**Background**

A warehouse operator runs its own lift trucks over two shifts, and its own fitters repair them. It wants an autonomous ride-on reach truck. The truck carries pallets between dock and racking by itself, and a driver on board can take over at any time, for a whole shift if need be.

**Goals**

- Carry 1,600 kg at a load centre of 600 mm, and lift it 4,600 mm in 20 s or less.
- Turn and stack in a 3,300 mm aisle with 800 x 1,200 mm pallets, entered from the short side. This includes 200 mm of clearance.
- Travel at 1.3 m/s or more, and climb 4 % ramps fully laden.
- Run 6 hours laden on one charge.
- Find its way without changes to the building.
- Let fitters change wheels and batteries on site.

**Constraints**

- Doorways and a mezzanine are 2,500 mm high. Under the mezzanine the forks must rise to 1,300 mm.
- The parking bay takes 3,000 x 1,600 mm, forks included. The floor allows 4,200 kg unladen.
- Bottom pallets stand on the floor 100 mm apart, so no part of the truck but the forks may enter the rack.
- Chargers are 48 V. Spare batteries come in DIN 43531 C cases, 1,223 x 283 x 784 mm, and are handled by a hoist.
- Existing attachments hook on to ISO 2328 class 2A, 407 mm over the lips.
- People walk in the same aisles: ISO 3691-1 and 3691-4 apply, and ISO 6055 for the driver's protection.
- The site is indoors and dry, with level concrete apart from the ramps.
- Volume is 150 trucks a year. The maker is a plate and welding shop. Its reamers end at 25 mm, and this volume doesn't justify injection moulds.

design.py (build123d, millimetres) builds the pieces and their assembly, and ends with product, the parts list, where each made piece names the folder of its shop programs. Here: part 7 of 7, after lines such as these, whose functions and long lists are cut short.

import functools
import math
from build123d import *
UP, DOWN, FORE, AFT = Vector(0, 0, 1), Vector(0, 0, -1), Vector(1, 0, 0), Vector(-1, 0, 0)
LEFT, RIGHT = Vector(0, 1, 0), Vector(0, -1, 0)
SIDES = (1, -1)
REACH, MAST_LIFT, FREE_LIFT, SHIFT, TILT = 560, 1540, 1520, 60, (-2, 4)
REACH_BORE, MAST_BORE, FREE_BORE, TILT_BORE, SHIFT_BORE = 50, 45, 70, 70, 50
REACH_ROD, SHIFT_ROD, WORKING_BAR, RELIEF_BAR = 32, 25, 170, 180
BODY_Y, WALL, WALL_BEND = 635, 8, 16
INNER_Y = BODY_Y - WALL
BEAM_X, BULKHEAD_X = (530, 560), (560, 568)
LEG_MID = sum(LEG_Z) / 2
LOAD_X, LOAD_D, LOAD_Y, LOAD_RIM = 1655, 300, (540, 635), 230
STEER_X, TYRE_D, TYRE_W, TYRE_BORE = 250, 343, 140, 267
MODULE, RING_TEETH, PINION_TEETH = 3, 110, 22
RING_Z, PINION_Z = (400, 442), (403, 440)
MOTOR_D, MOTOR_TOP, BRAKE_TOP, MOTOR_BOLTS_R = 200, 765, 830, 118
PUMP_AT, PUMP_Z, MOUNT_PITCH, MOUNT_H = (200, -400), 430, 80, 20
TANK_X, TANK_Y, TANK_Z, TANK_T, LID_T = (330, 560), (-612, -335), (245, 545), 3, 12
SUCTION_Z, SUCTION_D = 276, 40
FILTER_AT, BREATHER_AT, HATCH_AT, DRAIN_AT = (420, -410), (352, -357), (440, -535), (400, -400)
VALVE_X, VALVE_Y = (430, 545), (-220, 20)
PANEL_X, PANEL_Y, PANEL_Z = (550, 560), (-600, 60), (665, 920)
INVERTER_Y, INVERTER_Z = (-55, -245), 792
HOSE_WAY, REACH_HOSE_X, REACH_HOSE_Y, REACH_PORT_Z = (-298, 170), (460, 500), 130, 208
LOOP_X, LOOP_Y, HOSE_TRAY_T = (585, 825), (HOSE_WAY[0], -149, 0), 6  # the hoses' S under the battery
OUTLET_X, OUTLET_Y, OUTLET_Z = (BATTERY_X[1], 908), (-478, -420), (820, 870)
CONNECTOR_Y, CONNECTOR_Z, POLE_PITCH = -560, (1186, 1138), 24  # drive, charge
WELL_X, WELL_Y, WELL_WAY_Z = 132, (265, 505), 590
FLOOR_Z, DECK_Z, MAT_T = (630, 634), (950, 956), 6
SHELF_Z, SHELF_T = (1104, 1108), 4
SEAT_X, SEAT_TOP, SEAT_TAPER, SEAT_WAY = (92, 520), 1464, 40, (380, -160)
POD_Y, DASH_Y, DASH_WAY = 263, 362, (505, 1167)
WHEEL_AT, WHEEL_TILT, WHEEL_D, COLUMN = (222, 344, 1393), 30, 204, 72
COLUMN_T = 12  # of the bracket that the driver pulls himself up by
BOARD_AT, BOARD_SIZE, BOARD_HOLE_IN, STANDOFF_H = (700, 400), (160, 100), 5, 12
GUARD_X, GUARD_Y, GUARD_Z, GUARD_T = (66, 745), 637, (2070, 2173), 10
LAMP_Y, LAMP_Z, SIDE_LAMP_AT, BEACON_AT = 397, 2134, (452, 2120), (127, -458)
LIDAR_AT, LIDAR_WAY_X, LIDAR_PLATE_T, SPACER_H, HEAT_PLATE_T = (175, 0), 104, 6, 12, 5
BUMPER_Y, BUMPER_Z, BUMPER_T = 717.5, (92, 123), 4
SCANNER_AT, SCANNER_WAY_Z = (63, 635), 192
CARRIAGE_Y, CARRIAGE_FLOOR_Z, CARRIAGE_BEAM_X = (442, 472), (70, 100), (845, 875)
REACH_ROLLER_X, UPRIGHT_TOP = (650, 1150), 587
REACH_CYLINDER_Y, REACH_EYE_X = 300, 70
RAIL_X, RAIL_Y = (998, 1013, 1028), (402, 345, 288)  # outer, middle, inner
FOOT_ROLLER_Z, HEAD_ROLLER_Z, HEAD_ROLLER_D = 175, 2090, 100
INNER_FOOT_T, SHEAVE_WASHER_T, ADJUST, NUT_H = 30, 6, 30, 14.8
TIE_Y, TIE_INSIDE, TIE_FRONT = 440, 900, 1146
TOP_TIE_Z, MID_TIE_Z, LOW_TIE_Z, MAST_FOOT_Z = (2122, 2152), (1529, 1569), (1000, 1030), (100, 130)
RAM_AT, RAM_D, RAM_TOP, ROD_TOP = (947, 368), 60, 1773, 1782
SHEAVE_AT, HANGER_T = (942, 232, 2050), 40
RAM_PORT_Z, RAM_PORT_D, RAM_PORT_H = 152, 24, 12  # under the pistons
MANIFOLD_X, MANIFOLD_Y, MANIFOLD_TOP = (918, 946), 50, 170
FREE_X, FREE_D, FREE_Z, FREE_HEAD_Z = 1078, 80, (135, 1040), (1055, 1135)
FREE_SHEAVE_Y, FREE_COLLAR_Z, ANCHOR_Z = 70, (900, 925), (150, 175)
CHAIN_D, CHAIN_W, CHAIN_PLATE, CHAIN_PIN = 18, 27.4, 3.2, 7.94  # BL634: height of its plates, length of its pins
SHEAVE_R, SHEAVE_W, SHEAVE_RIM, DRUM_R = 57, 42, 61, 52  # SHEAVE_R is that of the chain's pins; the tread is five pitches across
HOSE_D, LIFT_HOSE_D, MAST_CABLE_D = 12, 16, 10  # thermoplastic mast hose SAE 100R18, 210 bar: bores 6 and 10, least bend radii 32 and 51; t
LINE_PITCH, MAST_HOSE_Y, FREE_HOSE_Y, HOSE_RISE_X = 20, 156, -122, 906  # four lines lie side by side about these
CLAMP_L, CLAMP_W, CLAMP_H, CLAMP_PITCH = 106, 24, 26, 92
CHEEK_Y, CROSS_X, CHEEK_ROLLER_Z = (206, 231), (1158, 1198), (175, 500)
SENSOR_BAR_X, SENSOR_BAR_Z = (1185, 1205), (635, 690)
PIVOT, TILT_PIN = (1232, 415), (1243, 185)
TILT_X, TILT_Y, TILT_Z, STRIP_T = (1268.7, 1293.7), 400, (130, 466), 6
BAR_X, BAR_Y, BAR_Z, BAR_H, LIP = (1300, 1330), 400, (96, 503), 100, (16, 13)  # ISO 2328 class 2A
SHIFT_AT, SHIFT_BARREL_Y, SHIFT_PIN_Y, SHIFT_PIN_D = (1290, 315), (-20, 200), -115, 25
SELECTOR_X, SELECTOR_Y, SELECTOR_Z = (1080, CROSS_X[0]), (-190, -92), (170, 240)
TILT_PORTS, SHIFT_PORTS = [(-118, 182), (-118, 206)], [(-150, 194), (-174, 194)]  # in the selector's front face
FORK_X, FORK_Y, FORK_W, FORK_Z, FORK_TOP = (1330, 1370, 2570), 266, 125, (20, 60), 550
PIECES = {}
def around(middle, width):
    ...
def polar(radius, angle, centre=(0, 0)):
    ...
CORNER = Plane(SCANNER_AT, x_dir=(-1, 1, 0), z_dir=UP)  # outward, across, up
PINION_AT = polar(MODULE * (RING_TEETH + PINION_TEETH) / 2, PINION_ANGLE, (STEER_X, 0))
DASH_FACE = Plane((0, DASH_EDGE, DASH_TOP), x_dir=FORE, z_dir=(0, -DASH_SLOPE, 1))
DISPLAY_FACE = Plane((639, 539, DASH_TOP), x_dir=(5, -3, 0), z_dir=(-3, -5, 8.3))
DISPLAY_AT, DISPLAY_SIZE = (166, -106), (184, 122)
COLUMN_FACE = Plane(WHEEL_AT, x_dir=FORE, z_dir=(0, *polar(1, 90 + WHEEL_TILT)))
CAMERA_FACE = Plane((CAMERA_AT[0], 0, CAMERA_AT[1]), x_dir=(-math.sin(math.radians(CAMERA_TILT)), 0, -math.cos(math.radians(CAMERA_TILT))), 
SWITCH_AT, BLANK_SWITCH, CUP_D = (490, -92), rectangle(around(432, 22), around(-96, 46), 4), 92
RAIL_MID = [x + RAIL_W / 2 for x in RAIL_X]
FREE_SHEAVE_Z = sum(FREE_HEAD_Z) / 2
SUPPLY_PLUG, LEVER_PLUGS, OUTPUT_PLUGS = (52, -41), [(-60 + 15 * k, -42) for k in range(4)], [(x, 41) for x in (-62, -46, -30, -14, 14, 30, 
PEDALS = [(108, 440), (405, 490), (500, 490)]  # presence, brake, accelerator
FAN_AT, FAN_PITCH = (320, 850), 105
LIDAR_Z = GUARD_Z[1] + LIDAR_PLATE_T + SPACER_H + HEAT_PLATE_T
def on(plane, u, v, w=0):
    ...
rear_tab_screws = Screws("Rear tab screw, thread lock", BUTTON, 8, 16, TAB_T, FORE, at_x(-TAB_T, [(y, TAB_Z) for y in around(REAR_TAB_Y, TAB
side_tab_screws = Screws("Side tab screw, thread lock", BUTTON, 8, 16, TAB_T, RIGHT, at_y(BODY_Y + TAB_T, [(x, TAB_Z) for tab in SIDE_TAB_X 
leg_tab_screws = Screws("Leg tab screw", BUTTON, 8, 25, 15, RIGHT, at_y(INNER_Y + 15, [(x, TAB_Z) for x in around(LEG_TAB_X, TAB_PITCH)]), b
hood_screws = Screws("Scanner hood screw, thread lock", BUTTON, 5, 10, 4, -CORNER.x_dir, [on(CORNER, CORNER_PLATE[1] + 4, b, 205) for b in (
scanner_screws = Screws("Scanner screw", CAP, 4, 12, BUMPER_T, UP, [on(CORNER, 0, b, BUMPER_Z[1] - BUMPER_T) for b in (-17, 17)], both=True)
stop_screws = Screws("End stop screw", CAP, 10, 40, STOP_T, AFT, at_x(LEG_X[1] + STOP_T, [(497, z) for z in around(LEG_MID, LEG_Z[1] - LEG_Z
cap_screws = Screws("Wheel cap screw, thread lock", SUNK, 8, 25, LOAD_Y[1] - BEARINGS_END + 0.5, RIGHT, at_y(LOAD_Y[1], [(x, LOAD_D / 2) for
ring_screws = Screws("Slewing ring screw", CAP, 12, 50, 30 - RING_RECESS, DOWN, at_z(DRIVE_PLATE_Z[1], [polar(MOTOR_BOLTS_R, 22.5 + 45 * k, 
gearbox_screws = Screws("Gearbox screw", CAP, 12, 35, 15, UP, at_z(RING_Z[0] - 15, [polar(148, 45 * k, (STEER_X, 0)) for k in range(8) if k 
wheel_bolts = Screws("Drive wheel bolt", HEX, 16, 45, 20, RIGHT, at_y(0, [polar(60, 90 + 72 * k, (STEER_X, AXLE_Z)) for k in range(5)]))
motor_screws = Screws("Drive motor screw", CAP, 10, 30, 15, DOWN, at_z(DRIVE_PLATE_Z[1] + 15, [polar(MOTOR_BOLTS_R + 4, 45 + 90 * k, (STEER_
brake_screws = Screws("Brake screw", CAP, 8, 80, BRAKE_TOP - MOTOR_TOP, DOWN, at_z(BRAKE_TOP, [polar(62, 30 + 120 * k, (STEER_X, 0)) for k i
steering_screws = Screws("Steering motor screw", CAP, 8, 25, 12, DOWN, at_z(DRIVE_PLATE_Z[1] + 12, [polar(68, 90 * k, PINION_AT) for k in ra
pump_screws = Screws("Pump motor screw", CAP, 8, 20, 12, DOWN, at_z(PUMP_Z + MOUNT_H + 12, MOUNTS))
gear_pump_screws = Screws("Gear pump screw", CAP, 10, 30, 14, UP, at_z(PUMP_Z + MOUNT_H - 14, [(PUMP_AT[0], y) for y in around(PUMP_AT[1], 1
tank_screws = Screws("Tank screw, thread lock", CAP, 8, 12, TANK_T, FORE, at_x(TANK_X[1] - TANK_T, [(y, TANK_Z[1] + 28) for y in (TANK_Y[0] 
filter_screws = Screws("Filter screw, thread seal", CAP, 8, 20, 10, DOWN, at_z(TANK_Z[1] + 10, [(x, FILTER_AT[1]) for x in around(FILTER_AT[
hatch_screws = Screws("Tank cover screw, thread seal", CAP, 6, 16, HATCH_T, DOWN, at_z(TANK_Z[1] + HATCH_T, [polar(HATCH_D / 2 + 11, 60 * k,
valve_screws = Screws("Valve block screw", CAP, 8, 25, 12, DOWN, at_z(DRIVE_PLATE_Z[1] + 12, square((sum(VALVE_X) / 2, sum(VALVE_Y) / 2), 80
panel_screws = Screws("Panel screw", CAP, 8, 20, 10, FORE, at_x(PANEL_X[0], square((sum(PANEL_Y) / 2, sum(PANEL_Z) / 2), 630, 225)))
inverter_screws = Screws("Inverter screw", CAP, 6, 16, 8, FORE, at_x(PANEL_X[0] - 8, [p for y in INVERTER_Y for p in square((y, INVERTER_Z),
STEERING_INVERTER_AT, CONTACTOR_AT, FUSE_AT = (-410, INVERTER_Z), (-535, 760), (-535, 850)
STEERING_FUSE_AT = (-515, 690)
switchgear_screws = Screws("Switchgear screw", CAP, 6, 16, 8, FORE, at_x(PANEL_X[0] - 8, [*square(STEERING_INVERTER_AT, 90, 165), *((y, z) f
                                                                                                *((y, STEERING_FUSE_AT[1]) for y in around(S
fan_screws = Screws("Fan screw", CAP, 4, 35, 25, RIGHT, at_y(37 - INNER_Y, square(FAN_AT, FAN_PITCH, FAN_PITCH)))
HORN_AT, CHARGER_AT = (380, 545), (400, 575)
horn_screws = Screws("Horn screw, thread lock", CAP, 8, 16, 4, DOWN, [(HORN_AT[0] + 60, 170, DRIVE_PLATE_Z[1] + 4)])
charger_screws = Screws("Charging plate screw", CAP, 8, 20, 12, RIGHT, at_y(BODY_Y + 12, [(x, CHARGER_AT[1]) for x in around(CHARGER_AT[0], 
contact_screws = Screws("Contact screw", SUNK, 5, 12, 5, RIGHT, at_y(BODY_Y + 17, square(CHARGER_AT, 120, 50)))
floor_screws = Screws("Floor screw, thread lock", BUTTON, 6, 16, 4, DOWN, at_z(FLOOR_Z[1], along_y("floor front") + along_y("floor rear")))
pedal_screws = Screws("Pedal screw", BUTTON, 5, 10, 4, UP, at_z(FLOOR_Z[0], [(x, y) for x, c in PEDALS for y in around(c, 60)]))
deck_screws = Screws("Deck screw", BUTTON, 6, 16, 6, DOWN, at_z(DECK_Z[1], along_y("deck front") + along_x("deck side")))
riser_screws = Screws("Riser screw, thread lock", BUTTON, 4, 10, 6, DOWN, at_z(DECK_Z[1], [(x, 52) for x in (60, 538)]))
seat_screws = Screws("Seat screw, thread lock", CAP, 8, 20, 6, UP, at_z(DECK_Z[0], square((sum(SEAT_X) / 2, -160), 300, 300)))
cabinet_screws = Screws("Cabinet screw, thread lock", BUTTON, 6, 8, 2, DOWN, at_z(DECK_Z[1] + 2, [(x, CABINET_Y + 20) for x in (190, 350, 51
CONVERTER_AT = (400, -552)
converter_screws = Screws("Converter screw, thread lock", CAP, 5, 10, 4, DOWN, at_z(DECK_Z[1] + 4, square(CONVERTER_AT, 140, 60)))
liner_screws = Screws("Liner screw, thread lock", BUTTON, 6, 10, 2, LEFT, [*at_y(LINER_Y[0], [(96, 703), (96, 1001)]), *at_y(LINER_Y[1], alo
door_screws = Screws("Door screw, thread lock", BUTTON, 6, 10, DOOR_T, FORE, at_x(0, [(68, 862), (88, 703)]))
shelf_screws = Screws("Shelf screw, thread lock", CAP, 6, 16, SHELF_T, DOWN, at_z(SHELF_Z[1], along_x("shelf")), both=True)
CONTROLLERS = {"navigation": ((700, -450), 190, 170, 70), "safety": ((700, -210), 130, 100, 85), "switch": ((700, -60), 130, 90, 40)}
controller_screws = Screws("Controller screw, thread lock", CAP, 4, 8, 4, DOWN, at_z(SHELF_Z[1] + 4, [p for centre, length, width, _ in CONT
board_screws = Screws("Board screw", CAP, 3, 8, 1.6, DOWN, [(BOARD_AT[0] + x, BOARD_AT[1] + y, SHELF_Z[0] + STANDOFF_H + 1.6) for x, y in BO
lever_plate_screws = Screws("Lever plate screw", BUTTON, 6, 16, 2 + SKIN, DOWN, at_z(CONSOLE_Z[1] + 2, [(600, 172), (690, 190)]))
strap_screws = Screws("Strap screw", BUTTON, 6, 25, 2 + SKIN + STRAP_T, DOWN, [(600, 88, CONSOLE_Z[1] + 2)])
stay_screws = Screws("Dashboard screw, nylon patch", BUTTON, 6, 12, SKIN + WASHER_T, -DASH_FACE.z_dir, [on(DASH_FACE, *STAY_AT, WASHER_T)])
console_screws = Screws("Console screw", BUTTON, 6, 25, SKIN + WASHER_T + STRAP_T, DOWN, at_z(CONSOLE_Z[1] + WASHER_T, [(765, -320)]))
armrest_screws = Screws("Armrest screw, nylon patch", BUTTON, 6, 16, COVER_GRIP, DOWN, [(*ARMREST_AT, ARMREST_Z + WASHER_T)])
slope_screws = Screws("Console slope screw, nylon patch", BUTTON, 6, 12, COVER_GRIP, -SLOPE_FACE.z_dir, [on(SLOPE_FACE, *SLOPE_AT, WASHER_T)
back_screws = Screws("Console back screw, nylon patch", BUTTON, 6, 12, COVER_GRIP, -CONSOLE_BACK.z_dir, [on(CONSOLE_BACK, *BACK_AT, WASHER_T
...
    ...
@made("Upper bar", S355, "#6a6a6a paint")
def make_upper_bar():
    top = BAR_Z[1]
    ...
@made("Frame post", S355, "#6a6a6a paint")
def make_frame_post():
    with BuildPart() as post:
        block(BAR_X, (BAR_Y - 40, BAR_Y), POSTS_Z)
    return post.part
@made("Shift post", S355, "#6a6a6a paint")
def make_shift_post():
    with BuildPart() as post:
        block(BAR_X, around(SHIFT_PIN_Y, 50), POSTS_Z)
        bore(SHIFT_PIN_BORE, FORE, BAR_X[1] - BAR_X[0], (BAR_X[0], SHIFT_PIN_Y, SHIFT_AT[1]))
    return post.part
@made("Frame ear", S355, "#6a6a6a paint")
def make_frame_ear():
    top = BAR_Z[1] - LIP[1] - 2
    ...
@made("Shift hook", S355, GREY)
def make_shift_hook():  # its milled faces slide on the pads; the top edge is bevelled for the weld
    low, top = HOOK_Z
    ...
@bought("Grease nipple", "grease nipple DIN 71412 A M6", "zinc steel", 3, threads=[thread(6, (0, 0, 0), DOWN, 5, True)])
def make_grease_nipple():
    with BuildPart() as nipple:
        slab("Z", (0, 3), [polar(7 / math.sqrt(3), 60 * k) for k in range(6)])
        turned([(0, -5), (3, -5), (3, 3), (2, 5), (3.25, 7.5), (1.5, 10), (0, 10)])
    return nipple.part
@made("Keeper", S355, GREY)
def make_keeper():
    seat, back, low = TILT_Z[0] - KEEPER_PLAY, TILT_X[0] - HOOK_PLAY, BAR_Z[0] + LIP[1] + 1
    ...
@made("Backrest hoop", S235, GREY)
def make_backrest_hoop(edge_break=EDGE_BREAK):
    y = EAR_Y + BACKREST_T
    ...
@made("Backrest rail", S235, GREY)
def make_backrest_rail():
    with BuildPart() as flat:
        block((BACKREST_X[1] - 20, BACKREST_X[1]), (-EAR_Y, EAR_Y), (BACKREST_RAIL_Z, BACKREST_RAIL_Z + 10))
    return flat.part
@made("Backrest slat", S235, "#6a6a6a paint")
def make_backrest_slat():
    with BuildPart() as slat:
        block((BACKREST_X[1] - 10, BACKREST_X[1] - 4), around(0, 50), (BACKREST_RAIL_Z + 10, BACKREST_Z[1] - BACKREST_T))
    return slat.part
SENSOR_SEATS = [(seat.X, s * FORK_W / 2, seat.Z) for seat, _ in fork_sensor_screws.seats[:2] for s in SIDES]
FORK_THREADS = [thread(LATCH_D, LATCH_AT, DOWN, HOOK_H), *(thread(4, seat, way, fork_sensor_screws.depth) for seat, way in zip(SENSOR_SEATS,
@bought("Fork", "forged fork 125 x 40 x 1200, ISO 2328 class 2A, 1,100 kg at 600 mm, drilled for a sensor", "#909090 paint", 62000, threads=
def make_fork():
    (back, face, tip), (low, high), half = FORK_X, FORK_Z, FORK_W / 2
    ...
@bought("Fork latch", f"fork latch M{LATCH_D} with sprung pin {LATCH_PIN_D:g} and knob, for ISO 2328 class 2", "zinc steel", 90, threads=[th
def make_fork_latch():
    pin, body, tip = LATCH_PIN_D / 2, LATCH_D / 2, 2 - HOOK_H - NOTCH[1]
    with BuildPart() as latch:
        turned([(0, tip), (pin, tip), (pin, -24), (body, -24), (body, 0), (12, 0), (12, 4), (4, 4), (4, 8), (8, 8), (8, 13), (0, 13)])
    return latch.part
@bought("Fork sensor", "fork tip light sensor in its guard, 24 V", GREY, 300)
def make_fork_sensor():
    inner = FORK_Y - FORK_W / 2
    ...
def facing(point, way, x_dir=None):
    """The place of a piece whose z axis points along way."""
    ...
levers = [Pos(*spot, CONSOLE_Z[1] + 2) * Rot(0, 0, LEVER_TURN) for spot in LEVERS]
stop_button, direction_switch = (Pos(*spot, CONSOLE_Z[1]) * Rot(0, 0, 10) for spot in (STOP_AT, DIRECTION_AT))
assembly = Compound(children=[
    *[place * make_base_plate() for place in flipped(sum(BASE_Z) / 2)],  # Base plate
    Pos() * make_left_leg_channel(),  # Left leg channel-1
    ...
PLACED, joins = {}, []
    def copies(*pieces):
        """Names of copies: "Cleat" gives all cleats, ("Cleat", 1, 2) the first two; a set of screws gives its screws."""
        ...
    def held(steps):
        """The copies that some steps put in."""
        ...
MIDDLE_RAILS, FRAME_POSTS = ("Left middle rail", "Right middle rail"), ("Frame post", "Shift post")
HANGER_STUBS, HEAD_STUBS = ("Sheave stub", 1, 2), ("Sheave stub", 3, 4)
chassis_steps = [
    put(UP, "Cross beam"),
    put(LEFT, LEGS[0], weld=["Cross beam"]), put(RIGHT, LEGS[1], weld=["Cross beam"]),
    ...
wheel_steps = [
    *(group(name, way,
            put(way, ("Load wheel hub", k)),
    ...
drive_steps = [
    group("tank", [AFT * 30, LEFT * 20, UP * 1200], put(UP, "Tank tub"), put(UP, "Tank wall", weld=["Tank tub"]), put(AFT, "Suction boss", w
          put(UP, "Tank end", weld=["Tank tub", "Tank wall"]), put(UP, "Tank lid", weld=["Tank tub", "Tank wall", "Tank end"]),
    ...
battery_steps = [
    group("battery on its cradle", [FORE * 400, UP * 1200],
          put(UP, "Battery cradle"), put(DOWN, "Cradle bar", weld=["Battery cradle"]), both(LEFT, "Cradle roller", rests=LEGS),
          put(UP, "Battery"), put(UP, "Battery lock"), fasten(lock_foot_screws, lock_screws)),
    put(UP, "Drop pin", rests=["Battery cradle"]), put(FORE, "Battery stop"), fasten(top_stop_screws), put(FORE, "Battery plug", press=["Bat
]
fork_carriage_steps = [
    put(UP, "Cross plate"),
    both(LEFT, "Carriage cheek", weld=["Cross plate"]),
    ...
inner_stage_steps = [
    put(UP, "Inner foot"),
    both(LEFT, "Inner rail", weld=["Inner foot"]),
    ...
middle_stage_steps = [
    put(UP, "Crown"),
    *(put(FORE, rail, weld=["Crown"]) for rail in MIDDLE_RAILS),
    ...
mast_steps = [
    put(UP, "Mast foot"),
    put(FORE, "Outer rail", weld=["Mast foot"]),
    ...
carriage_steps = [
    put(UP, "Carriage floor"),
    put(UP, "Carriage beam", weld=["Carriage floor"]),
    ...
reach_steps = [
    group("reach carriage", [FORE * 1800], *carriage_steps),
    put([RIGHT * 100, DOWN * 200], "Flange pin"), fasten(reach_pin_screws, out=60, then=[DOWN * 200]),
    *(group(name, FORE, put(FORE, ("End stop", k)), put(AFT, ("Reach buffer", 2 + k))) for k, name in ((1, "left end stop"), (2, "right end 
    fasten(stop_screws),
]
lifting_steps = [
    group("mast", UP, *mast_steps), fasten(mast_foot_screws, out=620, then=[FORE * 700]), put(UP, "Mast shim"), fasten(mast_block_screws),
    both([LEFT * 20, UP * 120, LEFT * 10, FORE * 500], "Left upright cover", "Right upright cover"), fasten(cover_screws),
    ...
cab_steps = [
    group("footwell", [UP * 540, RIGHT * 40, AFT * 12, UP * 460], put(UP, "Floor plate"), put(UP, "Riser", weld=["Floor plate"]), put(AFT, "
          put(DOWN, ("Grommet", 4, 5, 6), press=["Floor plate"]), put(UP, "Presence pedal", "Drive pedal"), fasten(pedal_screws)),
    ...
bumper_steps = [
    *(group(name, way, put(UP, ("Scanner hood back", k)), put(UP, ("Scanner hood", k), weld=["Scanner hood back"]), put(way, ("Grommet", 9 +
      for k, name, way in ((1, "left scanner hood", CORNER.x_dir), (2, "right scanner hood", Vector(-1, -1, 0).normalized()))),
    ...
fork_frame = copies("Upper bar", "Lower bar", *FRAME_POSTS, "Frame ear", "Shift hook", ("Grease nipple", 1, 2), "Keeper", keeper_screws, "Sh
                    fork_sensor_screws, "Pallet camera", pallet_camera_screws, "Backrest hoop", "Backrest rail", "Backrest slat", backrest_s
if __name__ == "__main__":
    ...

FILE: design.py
    bodies = {
        "chassis": [],  # with the door, which is screwed shut; unscrewed it swings through 90 degrees and lifts off
        "left load wheel": copies(("Load wheel hub", 1), ("Load tyre", 1), ("Wheel bearing outer ring", 1, 2), ("Outer spacer", 1), ("Circlip", 1)),
        "right load wheel": copies(("Load wheel hub", 2), ("Load tyre", 2), ("Wheel bearing outer ring", 3, 4), ("Outer spacer", 2), ("Circlip", 2)),
        "steering head": copies("Slewing ring gear", "Gearbox housing", gearbox_screws),
        "steering pinion": copies("Steering motor shaft", "Steering pinion", "Pinion washer", pinion_screws),
        "drive wheel": copies("Gearbox output", "Drive wheel rim", "Drive tyre", wheel_bolts),
        "bevel shaft": copies("Gearbox bevel shaft"),
        "drive rotor": copies("Drive motor rotor", "Gearbox input", "Brake disc", "Brake hub clip"),
        "handwheel": copies("Handwheel shaft", "Handwheel", wheel_screws),
        "fork frame": fork_frame,
        "tilt plate": copies("Tilt plate", "Pivot lug", "Tilt lug", "Tilt rib", "Tilt rod pin", "Pin keeper washer", pin_keeper_screws, "Wear strip", strip_screws,
                             "Top pad", top_pad_screws, "Back pad", back_pad_screws, "Shift cylinder barrel", shift_screws, "Pivot flange pin", tilt_pin_screws, ("Grease nipple", 3, 4)),
        "tilt rod": copies("Tilt cylinder rod"),
        "tilt block": copies("Tilt block"),
        "shift rod": copies("Shift cylinder rod"),
        "sheave head": copies("Free lift rod", "Sheave head", HEAD_STUBS, ("Chain sheave", 2), "Free lift hose sheave", ("Sheave washer", 3, 4), free_sheave_screws, free_head_screws),
    }
    stages = {"fork carriage": held(sum(fork_carriage_steps, [])), "inner stage": held(sum(inner_stage_steps, [])),
              "middle stage": held(sum(middle_stage_steps, [])) + copies("Lift cylinder rod", ram_head_screws, "Bolted stub", "Stub dowel", ("Mast roller", 1, 2), roller_screws, flange_screws),
              "reach carriage": [name for name in held(sum(carriage_steps + lifting_steps, [])) if name != "Reach cylinder barrel-1"]}
    for body, names in stages.items():
        taken = sum(bodies.values(), [])
        bodies[body] = [name for name in names if name not in taken]

    def joint(name, kind, carrier, body, at, axis, span=None, **more):
        return {"name": name, "type": kind, "on": carrier, "moves": body, "at": list(at), "axis": list(axis), **({"range": list(span)} if span else {}), **more}

    joints = [
        joint("steer", "hinge", "chassis", "steering head", (STEER_X, 0, RING_Z[0]), UP, (-180, 180)),
        joint("steering pinion", "hinge", "chassis", "steering pinion", (*PINION_AT, PINION_Z[0]), UP),
        joint("drive", "hinge", "steering head", "drive wheel", AXLE, LEFT),
        joint("bevel shaft", "hinge", "steering head", "bevel shaft", (*BEVEL_AXIS[:2], 300), UP),
        joint("drive rotor", "hinge", "chassis", "drive rotor", (STEER_X, 0, MOTOR_TOP), UP),
        joint("left load wheel", "hinge", "chassis", "left load wheel", (LOAD_X, sum(LOAD_Y) / 2, LOAD_D / 2), LEFT),
        joint("right load wheel", "hinge", "chassis", "right load wheel", (LOAD_X, -sum(LOAD_Y) / 2, LOAD_D / 2), LEFT),
        joint("handwheel", "hinge", "chassis", "handwheel", WHEEL_AT, COLUMN_FACE.z_dir, holds_by=["Handwheel sensor-1", "Handwheel shaft-1"]),
        joint("reach", "slide", "chassis", "reach carriage", (REACH_ROLLER_X[1], 0, LEG_MID), FORE, (0, REACH)),
        joint("mast lift", "slide", "reach carriage", "middle stage", (RAIL_MID[1], 0, HEAD_ROLLER_Z), UP, (0, MAST_LIFT)),
        joint("inner lift", "slide", "middle stage", "inner stage", (RAIL_MID[2], 0, HEAD_ROLLER_Z), UP, (0, MAST_LIFT)),
        joint("free lift", "slide", "inner stage", "fork carriage", (RAIL_MID[2], 0, CHEEK_ROLLER_Z[1]), UP, (0, FREE_LIFT)),
        joint("free lift ram", "slide", "inner stage", "sheave head", (FREE_X, 0, FREE_SHEAVE_Z), UP, (0, FREE_LIFT / 2)),
        joint("tilt", "hinge", "fork carriage", "tilt plate", (PIVOT[0], 0, PIVOT[1]), RIGHT, TILT),
        joint("tilt ram", "slide", "fork carriage", "tilt rod", (TILT_PIN[0], 0, TILT_PIN[1]), FORE, TILT_STROKE),
        joint("tilt block", "slide", "tilt rod", "tilt block", (TILT_PIN[0], 0, TILT_PIN[1]), UP, (-2, 2)),
        joint("side shift", "slide", "tilt plate", "fork frame", (BAR_X[0], 0, TILT_Z[1]), LEFT, (-SHIFT, SHIFT)),
        joint("shift ram", "slide", "tilt plate", "shift rod", SHIFT_AXIS, LEFT, (-SHIFT, SHIFT)),
    ]


    def run(d, finish, *course):
        """A cable by its corners, rounded to a little over three diameters or to their fourth number. A name changes the body that carries it."""
        body, corners, through = "chassis", [], []
        for item in course:
            if isinstance(item, str):
                body = item
            else:
                corners.append((body, Vector(*tuple(item)[:3]), (*item, 3.1 * d)[3]))
        ways = [(b[1] - a[1]).normalized() for a, b in zip(corners, corners[1:])]
        for (body, point, radius), before, after in zip(corners, ways[:1] + ways, ways + ways[-1:]):
            lead = radius * math.tan(math.radians(before.get_angle(after)) / 2)
            for spot, way in ((point - before * lead, before), (point + after * lead, after)):
                if not through or (spot - Vector(through[-1][1])).length > 0.5:
                    through.append([body, [round(v, 1) for v in spot], [round(v, 3) for v in way]])
        return {"d": d, "finish": finish, "through": through}

    def over(rear, front, y, z):
        """Half a turn over a sheave."""
        radius = (front - rear) / 2
        corners = (polar(radius / math.cos(math.pi / 8), 157.5 - 45 * k, (rear + radius, z)) for k in range(4))
        return [(x, y, height, radius) for x, height in corners]

    def mirror_y(course):
        return [item if isinstance(item, str) else (tuple(item)[0], -tuple(item)[1], *tuple(item)[2:]) for item in course]

    def reach_loop(line):
        """A line from the tray's clamp to the carriage's, in an S that pulls nearly straight at full reach."""
        (rear, front), z, r = LOOP_X, HOSE_WAY[1] + LINES[line], (LOOP_Y[1] - LOOP_Y[0]) / 2
        return (front, LOOP_Y[0], z, r), (front, LOOP_Y[1], z, r), "reach carriage", (rear, LOOP_Y[1], z, r), (rear, LOOP_Y[2], z, r)

    def clamped(number, line, way):
        """A line's way through a hose clamp."""
        middle = on(CLAMP_FACES[number - 1], LINES[line], 0, CLAMP_H / 2)
        return middle - way * CLAMP_W, middle + way * CLAMP_W

    HOSE, LEAD, RED, CHAIN = "#505050 rubber", "black rubber", "red rubber", "#606060 paint"
    over_mast = lambda y, r=SHEAVE_R: ("middle stage", *over(*around(SHEAVE_AT[0], 2 * r), y, SHEAVE_AT[2]), "inner stage")
    over_head = lambda y, r=SHEAVE_R: ("sheave head", *over(*around(FREE_X, 2 * r), y, FREE_SHEAVE_Z), "fork carriage")
    chains = [
        *(run(CHAIN_D, CHAIN, "reach carriage", (CHAIN_REAR, y, MID_TIE_Z[1] + ADJUST + ANCHOR_H), *over_mast(y), (CHAIN_FRONT, y, FREE_Z[0] + ANCHOR_H)) for y in around(0, 2 * SHEAVE_AT[1])),
        *(run(CHAIN_D, CHAIN, "inner stage", (FREE_REAR, y, FREE_COLLAR_Z[1] + ANCHOR_H), *over_head(y), (FREE_FRONT, y, ANCHOR_Z[1] + ADJUST + ANCHOR_H)) for y in around(0, 2 * FREE_SHEAVE_Y)),
    ]

    def up_the_mast(line, d):
        """A line from the low tie through the middle tie's clamp and over the drum to the inner stage's clamp."""
        y, r = MAST_HOSE_Y + LINES[line], DRUM_R + d / 2
        return (HOSE_RISE_X, y, LOW_TIE_Z[1] + 60), *clamped(3, line, UP), "middle stage", (SHEAVE_AT[0] - r, y, SHEAVE_AT[2] - 100), *over_mast(y, r), *clamped(4, line, DOWN)

    def to_forks(first, d):
        """From its place in the reach loop over the mast and the free lift to the selector valve. The turn up the mast reverses the three lines' order."""
        line, z = 4 - first, HOSE_WAY[1] + LINES[first]
        y, free_y, turn_z, r = MAST_HOSE_Y + LINES[line], FREE_HOSE_Y - LINES[line], 320 - LINE_PITCH * line, DRUM_R + d / 2
        return (*reach_loop(first), (HOSE_RISE_X, LOOP_Y[2], z), (HOSE_RISE_X, y, z), *up_the_mast(line, d), (RAIL_X[1] - CLAMP_H / 2, y, turn_z), (RAIL_X[2] + CLAMP_H / 2, free_y, turn_z),
                *clamped(5, line, UP), (RAIL_X[2] + CLAMP_H / 2, free_y, FREE_COLLAR_Z[1] + 10), "sheave head", (FREE_X - r, free_y, FREE_SHEAVE_Z - 60), *over_head(free_y, r), (FREE_X + r, free_y, SELECTOR_Z[1]))

    from_valves = lambda k: ((VALVE_PORT_X[k], VALVE_Y[0] - PORT_H, VALVE_PORT_Z), (VALVE_PORT_X[k], HOSE_WAY[0], VALVE_PORT_Z), (VALVE_PORT_X[k], HOSE_WAY[0], HOSE_WAY[1] + LINES[k]))
    PORT_X, PORT_Z, MANIFOLD_MID = PUMP_AT[0] + 50, PUMP_Z + MOUNT_H - 85, sum(MANIFOLD_X) / 2
    FREE_LINE_Y, RAM_PORT_Y, BEHIND_RIB = MAST_HOSE_Y + LINES[0], RAM_AT[1] - RAM_D / 2 - RAM_PORT_H, CROSS_X[1] + 14
    hoses = [
        run(32, HOSE, (TANK_X[0], PUMP_AT[1], SUCTION_Z), (PORT_X, PUMP_AT[1], SUCTION_Z)),  # suction
        run(16, HOSE, (PORT_X, PUMP_AT[1] + 22, PORT_Z), (312, PUMP_AT[1] + 22, PORT_Z), (312, -300, 630), (454, VALVE_WAYS[0], 630), (454, VALVE_WAYS[0], VALVE_TOP + 14)),  # pressure
        run(16, HOSE, (FILTER_AT[0], FILTER_AT[1] + 58, TANK_Z[1] + 30), (FILTER_AT[0], -325, TANK_Z[1] + 30), (RETURN_PORT[0], -250, RETURN_PORT[1]), (RETURN_PORT[0], VALVE_Y[0] - PORT_H, RETURN_PORT[1])),  # return
        run(LIFT_HOSE_D, HOSE, *from_valves(0), *reach_loop(0), (MANIFOLD_X[0], LOOP_Y[2], HOSE_WAY[1] + LINES[0])),  # lift
        *(run(LIFT_HOSE_D, HOSE, "reach carriage", *((x, s * y, RAM_PORT_Z) for x, y in ((MANIFOLD_MID, MANIFOLD_Y), (MANIFOLD_MID, 130), (RAM_AT[0], 260), (RAM_AT[0], RAM_PORT_Y)))) for s in SIDES),  # mast rams
        run(LIFT_HOSE_D, HOSE, "reach carriage", (MANIFOLD_MID, 0, MANIFOLD_TOP), (MANIFOLD_MID, 0, 280), (HOSE_RISE_X, FREE_LINE_Y, 480), *up_the_mast(0, LIFT_HOSE_D), (RAIL_X[1] - CLAMP_H / 2, FREE_LINE_Y, 335),
            (FREE_X, FREE_LINE_Y, 295), (FREE_X, FREE_LINE_Y, RAM_PORT_Z), (FREE_X, FREE_D / 2 + RAM_PORT_H, RAM_PORT_Z)),  # free lift
        *(run(HOSE_D, HOSE, *from_valves(k), *to_forks(k, HOSE_D)) for k in (1, 2)),  # tilt or side shift
        *(run(HOSE_D, HOSE, (x, VALVE_Y[1] + PORT_H, VALVE_PORT_Z), (x, REACH_HOSE_Y, VALVE_PORT_Z), (x, REACH_HOSE_Y, REACH_PORT_Z), (x, REACH_CYLINDER_Y - 12, REACH_PORT_Z)) for x in REACH_HOSE_X),  # reach
        *(run(8, HOSE, "fork carriage", (CROSS_X[0], y, z), (CROSS_X[1] + 12, y, z), (CROSS_X[1] + 12, TILT_VALVE_Y, z)) for y, z in TILT_PORTS),  # tilt
        *(run(8, HOSE, "fork carriage", (CROSS_X[0], y, z), (BEHIND_RIB, y, z), (BEHIND_RIB, y, high), (BEHIND_RIB, port - 70, high), "tilt plate", (BEHIND_RIB, port, SHIFT_AT[1]), (SHIFT_PORT_X, port, SHIFT_AT[1]))
          for (y, z), port, high in zip(SHIFT_PORTS, SHIFT_PORT_Y, (300, 340))),  # side shift
    ]

    # Supply rails
    #   48 V: battery, 420 Ah, 420 A lasting and 840 A for 30 s, through its plug, the main fuse (500 A) and the main contactor (600 A); 95 mm2 cables. All peaks together are 810 A.
    #     From the contactor each motor inverter has a 50 mm2 feed and a fuse (355 A) of its own, the steering inverter 10 mm2 and 63 A. Over CAN the BMS holds their sum to 420 A after 30 s.
    #   Charging: two 25 mm2 cables, 150 A, from the contacts through the second plug to the battery's charge port, which the BMS closes only at the charger.
    #   24 V: converter, 500 W, 21 A, enabled by the key switch through a core of its cable; feeds the safety controller, and from it the navigation controller and the network switch.
    #   24 V for the valves, 6 A, five coils at most being on at once: from the safety controller's second pair of relays, in series, to the valve driver board, which has no other supply.
    #   5 V: the valve driver board's regulator, 0.5 A, for the levers; the traction inverter's sensor output for the pedals.
    # Stopping
    #   The emergency stop button's two contacts (stop lead) and the scanners open both pairs of relays. The first pair drops the main contactor (coil lead): the motors are dead and the brake closes.
    #   The second cuts every valve coil: the spools centre, and the lowering valve and the holding valve in series with it both spring shut, so the load stays where it is.
    # Loads, drivers and cables
    #   drive motor (6.4 kW, 350 A peak), its encoder, its brake (24 V 2 A) and the horn (2 A): Inverter-1; three phase cables, encoder lead, brake lead, horn lead
    #   pump motor (12.5 kW, 400 A peak), its encoder and the fan (0.2 A): Inverter-2; three phase cables, encoder lead, fan lead
    #   steering motor (0.6 kW, 50 A peak), its encoder and angle sensor: Steering inverter; motor cable, sensor lead
    #   the valve block's seven coils and the selector valve (24 V, 1 A each): the valve driver board's eight outputs; a lead each, mast cable
    #   levers: the board's analogue inputs; lever leads. Handwheel sensor, direction switch, pedals, seat switch, mast switch: the safety controller's inputs; a lead each
    #   corner scanners: safety controller; scanner leads. Roof lidar, obstacle camera, pallet camera: network switch, with 24 V; guard leads, mast cable
    #   reach and lift encoders, tilt and shift encoders, fork sensors, inverters, BMS, valve driver board: CAN of the navigation controller; mast cable, CAN leads, the plug's pilot contacts
    #   The safety controller reads the lift encoder too, and allows full speed only while it and the mast switch agree that the mast is down.
    #   lamps and beacon: the navigation controller's outputs; guard leads. The key switch, lamp switch, display and service socket are wired to the safety controller
    def stud(centre, k, count, depth):
        return PANEL_X[0] - depth - 20, centre[0] + 26 * (k - (count - 1) / 2), centre[1]

    def bridge(a, b, x, via=None):
        """From one stud out to the plane x, across, and in to another."""
        return a, (x, *a[1:]), *([(x, *via)] if via else []), (x, *b[1:]), b

    traction, pump = ([stud((y, INVERTER_Z), k, 5, 80) for k in range(5)] for y in INVERTER_Y)
    steering, contactor, fuse = [stud(STEERING_INVERTER_AT, k, 3, 55) for k in range(3)], [stud(CONTACTOR_AT, k, 2, 85) for k in range(2)], [stud(FUSE_AT, k, 2, 35) for k in range(2)]
    steering_fuse = [stud(STEERING_FUSE_AT, k, 2, 25) for k in range(2)]
    shifted = lambda point, dx=0, dy=0, dz=0: (point[0] + dx, point[1] + dy, point[2] + dz)
    MAIN_D, POLES = 18, around(CONNECTOR_Y, POLE_PITCH)[::-1]  # plus, minus
    from_socket = lambda k, y, x: ((SHELF_LIP_X - 58, y, CONNECTOR_Z[k]), (x, y, CONNECTOR_Z[k]))
    power = [
        *(run(d, finish, (x, y, OUTLET_Z[1]), (x, y, z), (x, CONNECTOR_Y + PLUG_W / 2, z)) for d, y, z in zip((MAIN_D, 12), (OUTLET_Y[1] - 14, OUTLET_Y[0] + 14), CONNECTOR_Z)
          for x, finish in zip(around(sum(PLUG_X) / 2, 22), (RED, LEAD))),  # the battery's own leads
        run(MAIN_D, RED, *from_socket(0, POLES[0], 503), shifted(fuse[0], 8, 0, 6)),
        run(MAIN_D, LEAD, *from_socket(0, POLES[1], 503), (503, POLES[1], 915), (385, POLES[1], 915), (385, pump[1][1], 915), (385, *pump[1][1:]), pump[1]),
        run(MAIN_D, RED, shifted(fuse[1], 8, 0, -6), (453, fuse[1][1], 822), shifted(contactor[1], 8, 0, 6)),
        run(14, RED, shifted(contactor[0], 8, 0, -6), (453, contactor[0][1], 690), (458, pump[0][1], 690), shifted(pump[0], 8, 0, -6)),
        run(14, RED, contactor[0], (395, *contactor[0][1:]), (395, contactor[0][1], 665), (440, traction[0][1], 680), shifted(traction[0], 8, 0, -6)),
        run(14, LEAD, shifted(pump[1], 8, 0, 6), shifted(pump[1], 8, 0, 56), shifted(traction[1], 8, 0, 56), shifted(traction[1], 8, 0, 6)),
        *(run(14, LEAD, traction[k], (362, *traction[k][1:]), (362, traction[k][1], 690)) if k > 2 else run(14, LEAD, traction[k], (400, *traction[k][1:]), (362, -35, 745), (362, -35, 690)) for k in (2, 3, 4)),
        *(run(14, LEAD, pump[k], (368, *pump[k][1:]), (368, pump[k][1] - 180, 705), (PUMP_AT[0] + 120, pump[k][1] - 180, 705)) for k in (2, 3, 4)),
        run(8, RED, contactor[0], (415, *contactor[0][1:]), (415, steering_fuse[0][1], 665), (478, steering_fuse[0][1], 665), steering_fuse[0]),
        run(8, RED, shifted(steering_fuse[1], 8, 6), (483, steering[0][1], STEERING_FUSE_AT[1]), shifted(steering[0], 8, 0, -6)),
        run(8, LEAD, *bridge(steering[1], shifted(pump[1], 0, 0, 3), 422)),
        run(10, LEAD, steering[2], (435, *steering[2][1:]), (435, steering[2][1], 885), (PINION_AT[0], -250, 885), (*PINION_AT, 885), (*PINION_AT, 755)),
        *(run(12, finish, (x, BODY_Y, CHARGER_AT[1]), (x, 200, CHARGER_AT[1] + 10), (x + 20, 70, 600), (x, 0, 600), (x, -300, 660), (x - 20, y, 660), (x - 20, y, z), (524, y, z),
              *from_socket(1, y, 524)[::-1]) for x, y, z, finish in zip(around(CHARGER_AT[0], 14), POLES, (892, 878), (RED, LEAD))),  # charging
        run(8, LEAD, shifted(steering[1], 8, 0, 6), (483, steering[1][1], 885), (493, -586, 905), (493, -586, 1000), (CONVERTER_AT[0] + 62, -586, 1000)),  # converter, with the next
        run(8, RED, shifted(fuse[1], 8, 0, 6), (503, fuse[1][1], 1000), (CONVERTER_AT[0] + 62, fuse[1][1], 1000)),
    ]

    NAV, SAFETY, NETWORK = (Vector(*centre, SHELF_Z[1]) for centre, *_ in CONTROLLERS.values())
    on_board = lambda plug: Vector(*BOARD_AT, SHELF_Z[0] + STANDOFF_H + 3) + Vector(*plug)

    def trunk(k, output=None):
        """The k-th lead from the safety controller, or from an output of the board, through the bulkhead and the seat deck into the drive compartment."""
        y, z = -520 - 7 * (k % 3), 1125 + 8 * (k // 3)
        start = [(SAFETY.X - (75 if z < 1145 else 65), SAFETY.Y - 7 + 7 * (k % 3), z), (582, SAFETY.Y - 7 + 7 * (k % 3), z)]
        if output is not None:
            plug, high = on_board(OUTPUT_PLUGS[output]), 1150 + 4 * output
            start = [plug, (plug.X, plug.Y, high), (612, plug.Y, high), (612, 0, high), (590, -120, high), (582, -260, z)]
        return *start, (582, y, z), (524 - 7 * (k // 3), y, z), (524 - 7 * (k // 3), y, 932)

    def up_the_post(k):
        """The k-th lead from the navigation controller, or a sensor's from the network switch, through the cabinet, up the right post and under the guard's roof."""
        x, y, z, side = 232 + 6 * k, -596, 1150 + 6 * (k % 4), -560 - 7 * (k // 4)
        start = [(NAV.X - 20 + 8 * k, NAV.Y - 85, z), (NAV.X - 20 + 8 * k, side, z)]
        if k in (3, 4):
            start = [(NETWORK.X - 20 + 8 * k, NETWORK.Y - 45, 1135), (NETWORK.X - 20 + 8 * k, -135, 1135), (600, -135, z), (600, side, z)]
        return *start, (400, -560, z), (x, -570, z + 40), (x, -570, 1330), (x, y, 1400), (x, y, 2040), (190, -560, 2080 + 4 * k)

    def to_console(start, end, z=1235, via=()):
        return start, *((x, y, z) for x, y in (start[:2], *via, end[:2])), end

    scanner_lead = [on(CORNER, -125, 0, SCANNER_WAY_Z), on(CORNER, -31, 0, SCANNER_WAY_Z), on(CORNER, -31, 0, BUMPER_Z[1] + 21)]
    under = lambda place: tuple((place * Pos(0, 0, -20)).position)
    from_safety = lambda k: (SAFETY.X - 30 + 12 * k, SAFETY.Y + 30, SHELF_Z[1] + 85)
    signals = [
        run(7, RED, (CONVERTER_AT[0], CONVERTER_AT[1] - 20, DECK_Z[1] + 70), (CONVERTER_AT[0], CONVERTER_AT[1] - 20, 1116), (582, CONVERTER_AT[1] - 20, 1116), (582, -300, 1116), (625, -300, 1150), (660, -300, 1150), (660, SAFETY.Y - 50, 1150)),
        run(7, LEAD, (740, NAV.Y + 85, 1140), (740, SAFETY.Y - 50, 1140)),
        run(7, LEAD, (740, SAFETY.Y + 50, 1130), (740, NETWORK.Y - 45, 1130)),
        run(7, LEAD, (NAV.X + 95, NAV.Y, 1130), (830, NAV.Y, 1130), (830, NETWORK.Y, 1130), (NETWORK.X + 65, NETWORK.Y, 1130)),
        run(7, LEAD, (SAFETY.X + 65, SAFETY.Y, 1145), (815, SAFETY.Y, 1145), (815, on_board(SUPPLY_PLUG).Y, 1145), on_board(SUPPLY_PLUG) + UP * 25, on_board(SUPPLY_PLUG)),  # valve supply, from the relays
        run(5, LEAD, (NAV.X + 95, NAV.Y + 30, 1156), (824, NAV.Y + 30, 1156), (824, on_board(SUPPLY_PLUG).Y, 1156), on_board(SUPPLY_PLUG) + UP * 37 + AFT * 6, on_board(SUPPLY_PLUG) + UP * 10 + AFT * 6),  # the board's CAN
        run(5, LEAD, (SHELF_LIP_X - 58, CONNECTOR_Y, CONNECTOR_Z[0] + 11), (760, CONNECTOR_Y, CONNECTOR_Z[0] + 11), (760, NAV.Y - 50, CONNECTOR_Z[0] + 11), (760, NAV.Y - 50, SHELF_Z[1] + 70)),  # the BMS's CAN
        run(5, LEAD, *trunk(0), (480, -480, 932), (480, -480, 740), (490, CONTACTOR_AT[0] + 38, 740)),  # contactor coil
        run(6, LEAD, *trunk(1), (480, -410, 932), (520, -410, 900), (520, -410, INVERTER_Z + 72)),  # CAN
        run(6, LEAD, (520, STEERING_INVERTER_AT[0] + 56, 840), (520, INVERTER_Y[1] - 80, 840)),
        run(6, LEAD, (520, INVERTER_Y[1] + 80, 840), (520, INVERTER_Y[0] - 80, 840)),
        run(6, LEAD, (500, INVERTER_Y[0] + 80, 860), (500, 50, 860), (STEER_X, 40, 860), (STEER_X, 40, BRAKE_TOP)),  # brake
        run(6, LEAD, (500, INVERTER_Y[0] + 80, 720), (500, 70, 720), (360, 70, 670), (360, 45, 670)),  # drive encoder
        run(6, LEAD, (500, INVERTER_Y[1], INVERTER_Z + 92), (500, INVERTER_Y[1], 905), (PUMP_AT[0], -300, 905), (*PUMP_AT, 905), (*PUMP_AT, PUMP_Z + MOUNT_H + 360)),  # pump encoder
        run(6, LEAD, (510, -440, INVERTER_Z + 72), (510, -440, 895), (440, -440, 895), (PINION_AT[0] - 25, -270, 870), (PINION_AT[0] - 25, PINION_AT[1], 870), (PINION_AT[0] - 25, PINION_AT[1], 755)),  # steering sensor
        *(run(4, LEAD, *trunk((3, 4, 12, 13, 14, 15, 16)[k], k), (460 - 5 * k, -480, 938), (460 - 5 * k, 45, 938), (460 - 5 * k, 45, 650 + 5 * k), (VALVE_X[1] - 26, y, 650 + 5 * k), (VALVE_X[1] - 26, y, VALVE_TOP + 62))
          for k, y in enumerate(VALVE_WAYS)),  # valve coils
        run(4, LEAD, *trunk(2, 7)[:4], (612, SAFETY.Y, 1170), (SAFETY.X - 65, SAFETY.Y, 1170)),  # selector valve, to the mast cable's plug
        run(5, LEAD, (490, INVERTER_Y[1] - 55, INVERTER_Z + 92), (490, INVERTER_Y[1] - 55, 932), (440, -560, 932), (FAN_AT[0], 30 - INNER_Y, 932), (FAN_AT[0], 30 - INNER_Y, FAN_AT[1] + 60)),  # fan
        run(5, LEAD, (490, INVERTER_Y[0] + 80, 780), (490, 55, 780), (430, 90, 605), (382, 170, 605), (382, 170, 579)),  # horn
        *(run(5, LEAD, *trunk(5 + k), (424 - 6 * k, -470, 924), (424 - 6 * k, 50, 924), (424 - 6 * k, 80, 606 - 6 * k), (x, y, 606 - 6 * k), (x, y, FLOOR_Z[1]))
          for k, (x, y) in enumerate(PEDALS[1:])),  # brake and accelerator pedals
        run(5, LEAD, *trunk(7), (412, -470, 924), (412, 50, 924), (412, 80, WELL_WAY_Z), (230, PEDALS[0][1], WELL_WAY_Z), (*PEDALS[0], WELL_WAY_Z), (*PEDALS[0], FLOOR_Z[1])),  # presence pedal
        run(5, LEAD, *trunk(8), (420, -460, 915), (*SEAT_WAY, 915), (*SEAT_WAY, DECK_Z[1])),  # seat switch
        run(5, LEAD, *trunk(9), (404, -470, 920), (404, -320, 920), (380, -272, 225), (PUMP_AT[0], -272, 225), (PUMP_AT[0], -505, 225), *mirror_y(scanner_lead)),  # right scanner
        run(5, LEAD, *trunk(10), (406, -470, 924), (406, 50, 924), (406, 80, 580), (150, 340, 580), (150, 400, 400), (150, 420, SCANNER_WAY_Z), (175, 515, SCANNER_WAY_Z), *scanner_lead),  # left scanner
        run(MAST_CABLE_D, LEAD, *trunk(11)[:-1], (510, -534, 935), (425, -500, 900), (425, -320, 680), (521, HOSE_WAY[0], 640), (521, HOSE_WAY[0], HOSE_WAY[1] + LINES[3]), *to_forks(3, MAST_CABLE_D)),  # mast cable
        run(5, LEAD, "reach carriage", (REACH_ENCODER_AT[0], REACH_ENCODER_AT[1] - 26, 135), (REACH_ENCODER_AT[0], 70, 135), (REACH_ENCODER_AT[0] + 50, LOOP_Y[2] + 8, HOSE_WAY[1] + LINES[3]),
            (CARRIAGE_BEAM_X[0] - 20 - CLAMP_W / 2, LOOP_Y[2] + 8, HOSE_WAY[1] + LINES[3])),  # reach encoder, to the mast cable's branch at the clamp
        run(5, LEAD, "reach carriage", (HOSE_RISE_X - 16, LOOP_Y[2], HOSE_WAY[1] + LINES[3]), (890, -200, 400), (890, -410, 430), (1205, -410, 430), (1205, LIFT_ENCODER_AT[1] + 26, 430)),  # lift encoder
        run(5, LEAD, "reach carriage", (TIE_INSIDE + 8, MAST_HOSE_Y + LINES[1], 1580), (870, 90, MAST_SWITCH_AT[2]), (840, 40, MAST_SWITCH_AT[2]), (840, 0, MAST_SWITCH_AT[2]), (MAST_SWITCH_AT[0] - 14, 0, MAST_SWITCH_AT[2])),  # mast switch
        run(6, LEAD, "fork carriage", (1148, sum(SELECTOR_Y) / 2, SELECTOR_Z[0]), (1148, sum(SELECTOR_Y) / 2, 100), "fork frame", (1240, 0, 108), (BAR_X[1] + 18, 0, 108), (BAR_X[1] + 18, 0, PALLET_CAMERA_AT[1] - 20)),  # pallet camera
        run(4, LEAD, "fork carriage", (1152, SELECTOR_Y[1], 218), (1152, -28, 218)),  # tilt encoder
        run(4, LEAD, "fork carriage", (1152, -100, SELECTOR_Z[1]), (1152, -100, 360), (1226, -100, 360), "tilt plate", (1232, 80, SHIFT_AT[1]), (SHIFT_AT[0] - SHIFT_BARREL_D / 2, 80, SHIFT_AT[1])),  # side shift encoder
        *(run(4, LEAD, "fork carriage", (1148, sum(SELECTOR_Y) / 2 + 35 * s, SELECTOR_Z[0]), (1148, sum(SELECTOR_Y) / 2 + 35 * s, 85), "fork frame", (1300, s * 197, 75), (1400, s * 197, 42), (1440, s * 197, 42)) for s in SIDES),  # fork sensors
        *(run(4, LEAD, *to_console(tuple(on_board(LEVER_PLUGS[k])), under(place), 1200 + 8 * k, [(655, 190)])) for k, place in enumerate(levers)),
        *(run(5, LEAD, *to_console(from_safety(k), under(place))) for k, place in enumerate((stop_button, direction_switch))),
        *(run(5, LEAD, from_safety(2 + k), shifted(from_safety(2 + k), dz=25 + 6 * k), (740, 200, 1218 + 6 * k), (end.X + 30, end.Y + 30, 1230 + 6 * k), end - DISPLAY_FACE.z_dir * 25, end)
          for k, end in enumerate((on(DISPLAY_FACE, *KEY_SWITCH_AT, -20), on(DISPLAY_FACE, *DISPLAY_AT, -18), on(DISPLAY_FACE, *SOCKET_AT, -20)))),
        *(run(5, LEAD, (SAFETY.X - 60 + 10 * k, SAFETY.Y + 50, 1165), (SAFETY.X - 60 + 10 * k, -130, 1165), (580, -100, 1170 - 6 * k), (580, DASH_WAY[0] + 6 * k - 3, 1170 - 6 * k), (510, DASH_WAY[0] + 6 * k - 3, DASH_WAY[1]), end - way * 40, end)
          for k, (end, way) in enumerate(((on(COLUMN_FACE, 0, 0, -COLUMN - COLUMN_T - 45), COLUMN_FACE.z_dir), (on(DASH_FACE, *SWITCH_AT, -20), DASH_FACE.z_dir)))),  # handwheel sensor, lamp switch
        run(5, LEAD, *up_the_post(0), (*BEACON_AT, 2090), (*BEACON_AT, GUARD_Z[1])),
        *(run(5, LEAD, *up_the_post(1 + k), (145, -500, 2100), (145, s * LAMP_Y - 30, 2100), (145, s * LAMP_Y, LAMP_Z), (122, s * LAMP_Y, LAMP_Z)) for k, s in enumerate(SIDES)),
        run(5, LEAD, *up_the_post(3), (135, -500, 2095), (135, -40, 2095), (LIDAR_WAY_X, 0, 2130), (LIDAR_WAY_X, 0, LIDAR_Z + 11), (LIDAR_AT[0] - 40, 0, LIDAR_Z + 11)),
        run(5, LEAD, *up_the_post(4), (128, -500, 2090), (128, -60, 2090), (110, 0, 2141), (30, 0, 2141), on(CAMERA_FACE, -40, 0), on(CAMERA_FACE, -14, 0)),
        run(5, LEAD, *up_the_post(5)[:-1], (SIDE_LAMP_AT[0], -590, 2075), (SIDE_LAMP_AT[0], -590, SIDE_LAMP_AT[1]), (SIDE_LAMP_AT[0], -GUARD_Y, SIDE_LAMP_AT[1])),
        run(5, LEAD, *up_the_post(6), (200, -500, 2085), (200, 500, 2085), (260, 575, 2065), (SIDE_LAMP_AT[0], 590, 2075), (SIDE_LAMP_AT[0], 590, SIDE_LAMP_AT[1]), (SIDE_LAMP_AT[0], GUARD_Y, SIDE_LAMP_AT[1])),
    ]

    reach_outlet = Vector(*REACH_ENCODER_AT, CARRIAGE_FLOOR_Z[1]) + Vector(WIRE_OUTLET) + AFT * 8
    lift_outlet = (facing(LIFT_ENCODER_AT, FORE, DOWN) * Pos(Vector(WIRE_OUTLET) + AFT * 8)).position
    draw_wires = [run(1, "steel", "reach carriage", reach_outlet, "chassis", (BEAM_X[1], reach_outlet.Y, reach_outlet.Z)),
                  run(1, "steel", "reach carriage", lift_outlet, "fork carriage", (SENSOR_BAR_X[1] + 4.5, lift_outlet.Y, sum(SENSOR_BAR_Z) / 2))]
    cables = chains + hoses + power + signals + draw_wires

    def ram(name, unit, squared_bore, speed, lever=1):
        """A cylinder as a drive, at 95 % efficiency."""
        gives = lambda bar: round(0.95 * math.pi / 4 * squared_bore * bar / 10 * lever, -2)
        return {"joint": name, "by": [f"{unit} barrel-1", f"{unit} rod-1"], "rated": gives(WORKING_BAR), "peak": gives(RELIEF_BAR), "speed": speed,
                "brake": True}  # a closed valve holds the load

    product = {
        "name": "Autonomous ride-on reach truck",
        "yearly": 150,

        "pieces": PIECES,
        "bodies": bodies,
        "joins": joins,
        "joints": joints,
        "stops": [{"joint": "reach", "at": 0, "between": ["Left upright-1", "Reach buffer-1"]},
                  {"joint": "reach", "at": REACH, "between": ["Reach roller-3", "Reach buffer-3"]},
                  *({"joint": name, "at": at, "between": [f"{unit} rod-1", f"{unit} barrel-1"]} for name, unit, span in
                    (("mast lift", "Lift cylinder", (0, MAST_LIFT)), ("free lift ram", "Free lift", (0, FREE_LIFT / 2)), ("side shift", "Shift cylinder", (-SHIFT, SHIFT))) for at in span)],
        "loops": [{"between": ["tilt plate", "tilt block"], "at": [TILT_PIN[0], 0, TILT_PIN[1]], "axis": list(LEFT)},
                  {"between": ["fork frame", "shift rod"], "at": [SHIFT_AT[0], SHIFT_PIN_Y, SHIFT_AT[1]], "axis": list(FORE)}],
        "couples": [{"follows": "steering pinion", "drive": "steer", "ratio": -RING_TEETH / PINION_TEETH, "between": ["Steering pinion-1", "Slewing ring gear-1"]},
                    {"follows": "bevel shaft", "drive": "drive", "ratio": BEVEL_RATIO, "between": ["Gearbox bevel shaft-1", "Gearbox output-1"], "unit": True},
                    {"follows": "drive rotor", "drive": "bevel shaft", "ratio": -SPUR_RATIO, "between": ["Gearbox input-1", "Gearbox bevel shaft-1"], "unit": True},
                    {"follows": "inner lift", "drive": "mast lift", "ratio": 1, "cable": True},
                    {"follows": "free lift ram", "drive": "free lift", "ratio": 0.5, "cable": True}],
        "rolls": {"along": [1, 0, 0], "wheels": [["drive", "Drive tyre-1"], ["left load wheel", "Load tyre-1"], ["right load wheel", "Load tyre-2"]], "driven_by": "drive"},
        "drives": [{"joint": "drive", "by": ["Drive motor stator-1", "Drive motor rotor-1"], "rated": 620, "peak": 1500, "speed": 501, "brake": True, "with": "steer"},
                   {"joint": "steer", "by": ["Steering motor-1", "Steering motor shaft-1"], "rated": 420, "peak": 900, "speed": 70},
                   ram("reach", "Reach cylinder", REACH_BORE ** 2 - REACH_ROD ** 2, 150),
                   ram("mast lift", "Lift cylinder", 2 * MAST_BORE ** 2, 160),
                   ram("free lift", "Free lift", FREE_BORE ** 2, 320, lever=0.5),
                   ram("tilt", "Tilt cylinder", TILT_BORE ** 2, 2.5, lever=(PIVOT[1] - TILT_PIN[1]) / 1000),
                   ram("side shift", "Shift cylinder", SHIFT_BORE ** 2 - SHIFT_ROD ** 2, 80)],
        "tools": [{"on": "Fork-1", "at": [FORK_X[1] + 600, 0, FORK_Z[1]], "payload_kg": 1600}],
        "cables": cables,
        "order": sum([*chassis_steps, *wheel_steps, *drive_steps, *cab_steps, *battery_steps, *reach_steps, *lifting_steps, *bumper_steps], []),
        "show": [{"move": {"drive": 200, "free lift": 120, "tilt": 2}, "seconds": 1.2},
                 {"move": {"free lift": FREE_LIFT, "tilt": 0}, "seconds": 1.2},
                 {"move": {"mast lift": 1000, "side shift": 50}, "seconds": 1.2},
                 {"move": {"reach": REACH, "tilt": -2}, "seconds": 1},
                 {"move": {"reach": 0, "mast lift": 0, "side shift": 0, "tilt": 4}, "seconds": 1.2},
                 {"move": {"free lift": 200, "steer": 90, "handwheel": 540}, "seconds": 1.2}],
        "carries": [{"on": copies("Fork"), "newtons": 15700}, {"on": ["Seat cushion-1"], "newtons": 1000}],
        "tolerances": {"together": [["Bolted stub", rail_name] for rail_name in MIDDLE_RAILS]},
        "spec": {"grams": 3700000, "size": [2695, 1435, 2258], "volts": 48, "run_hours": 6},
    }
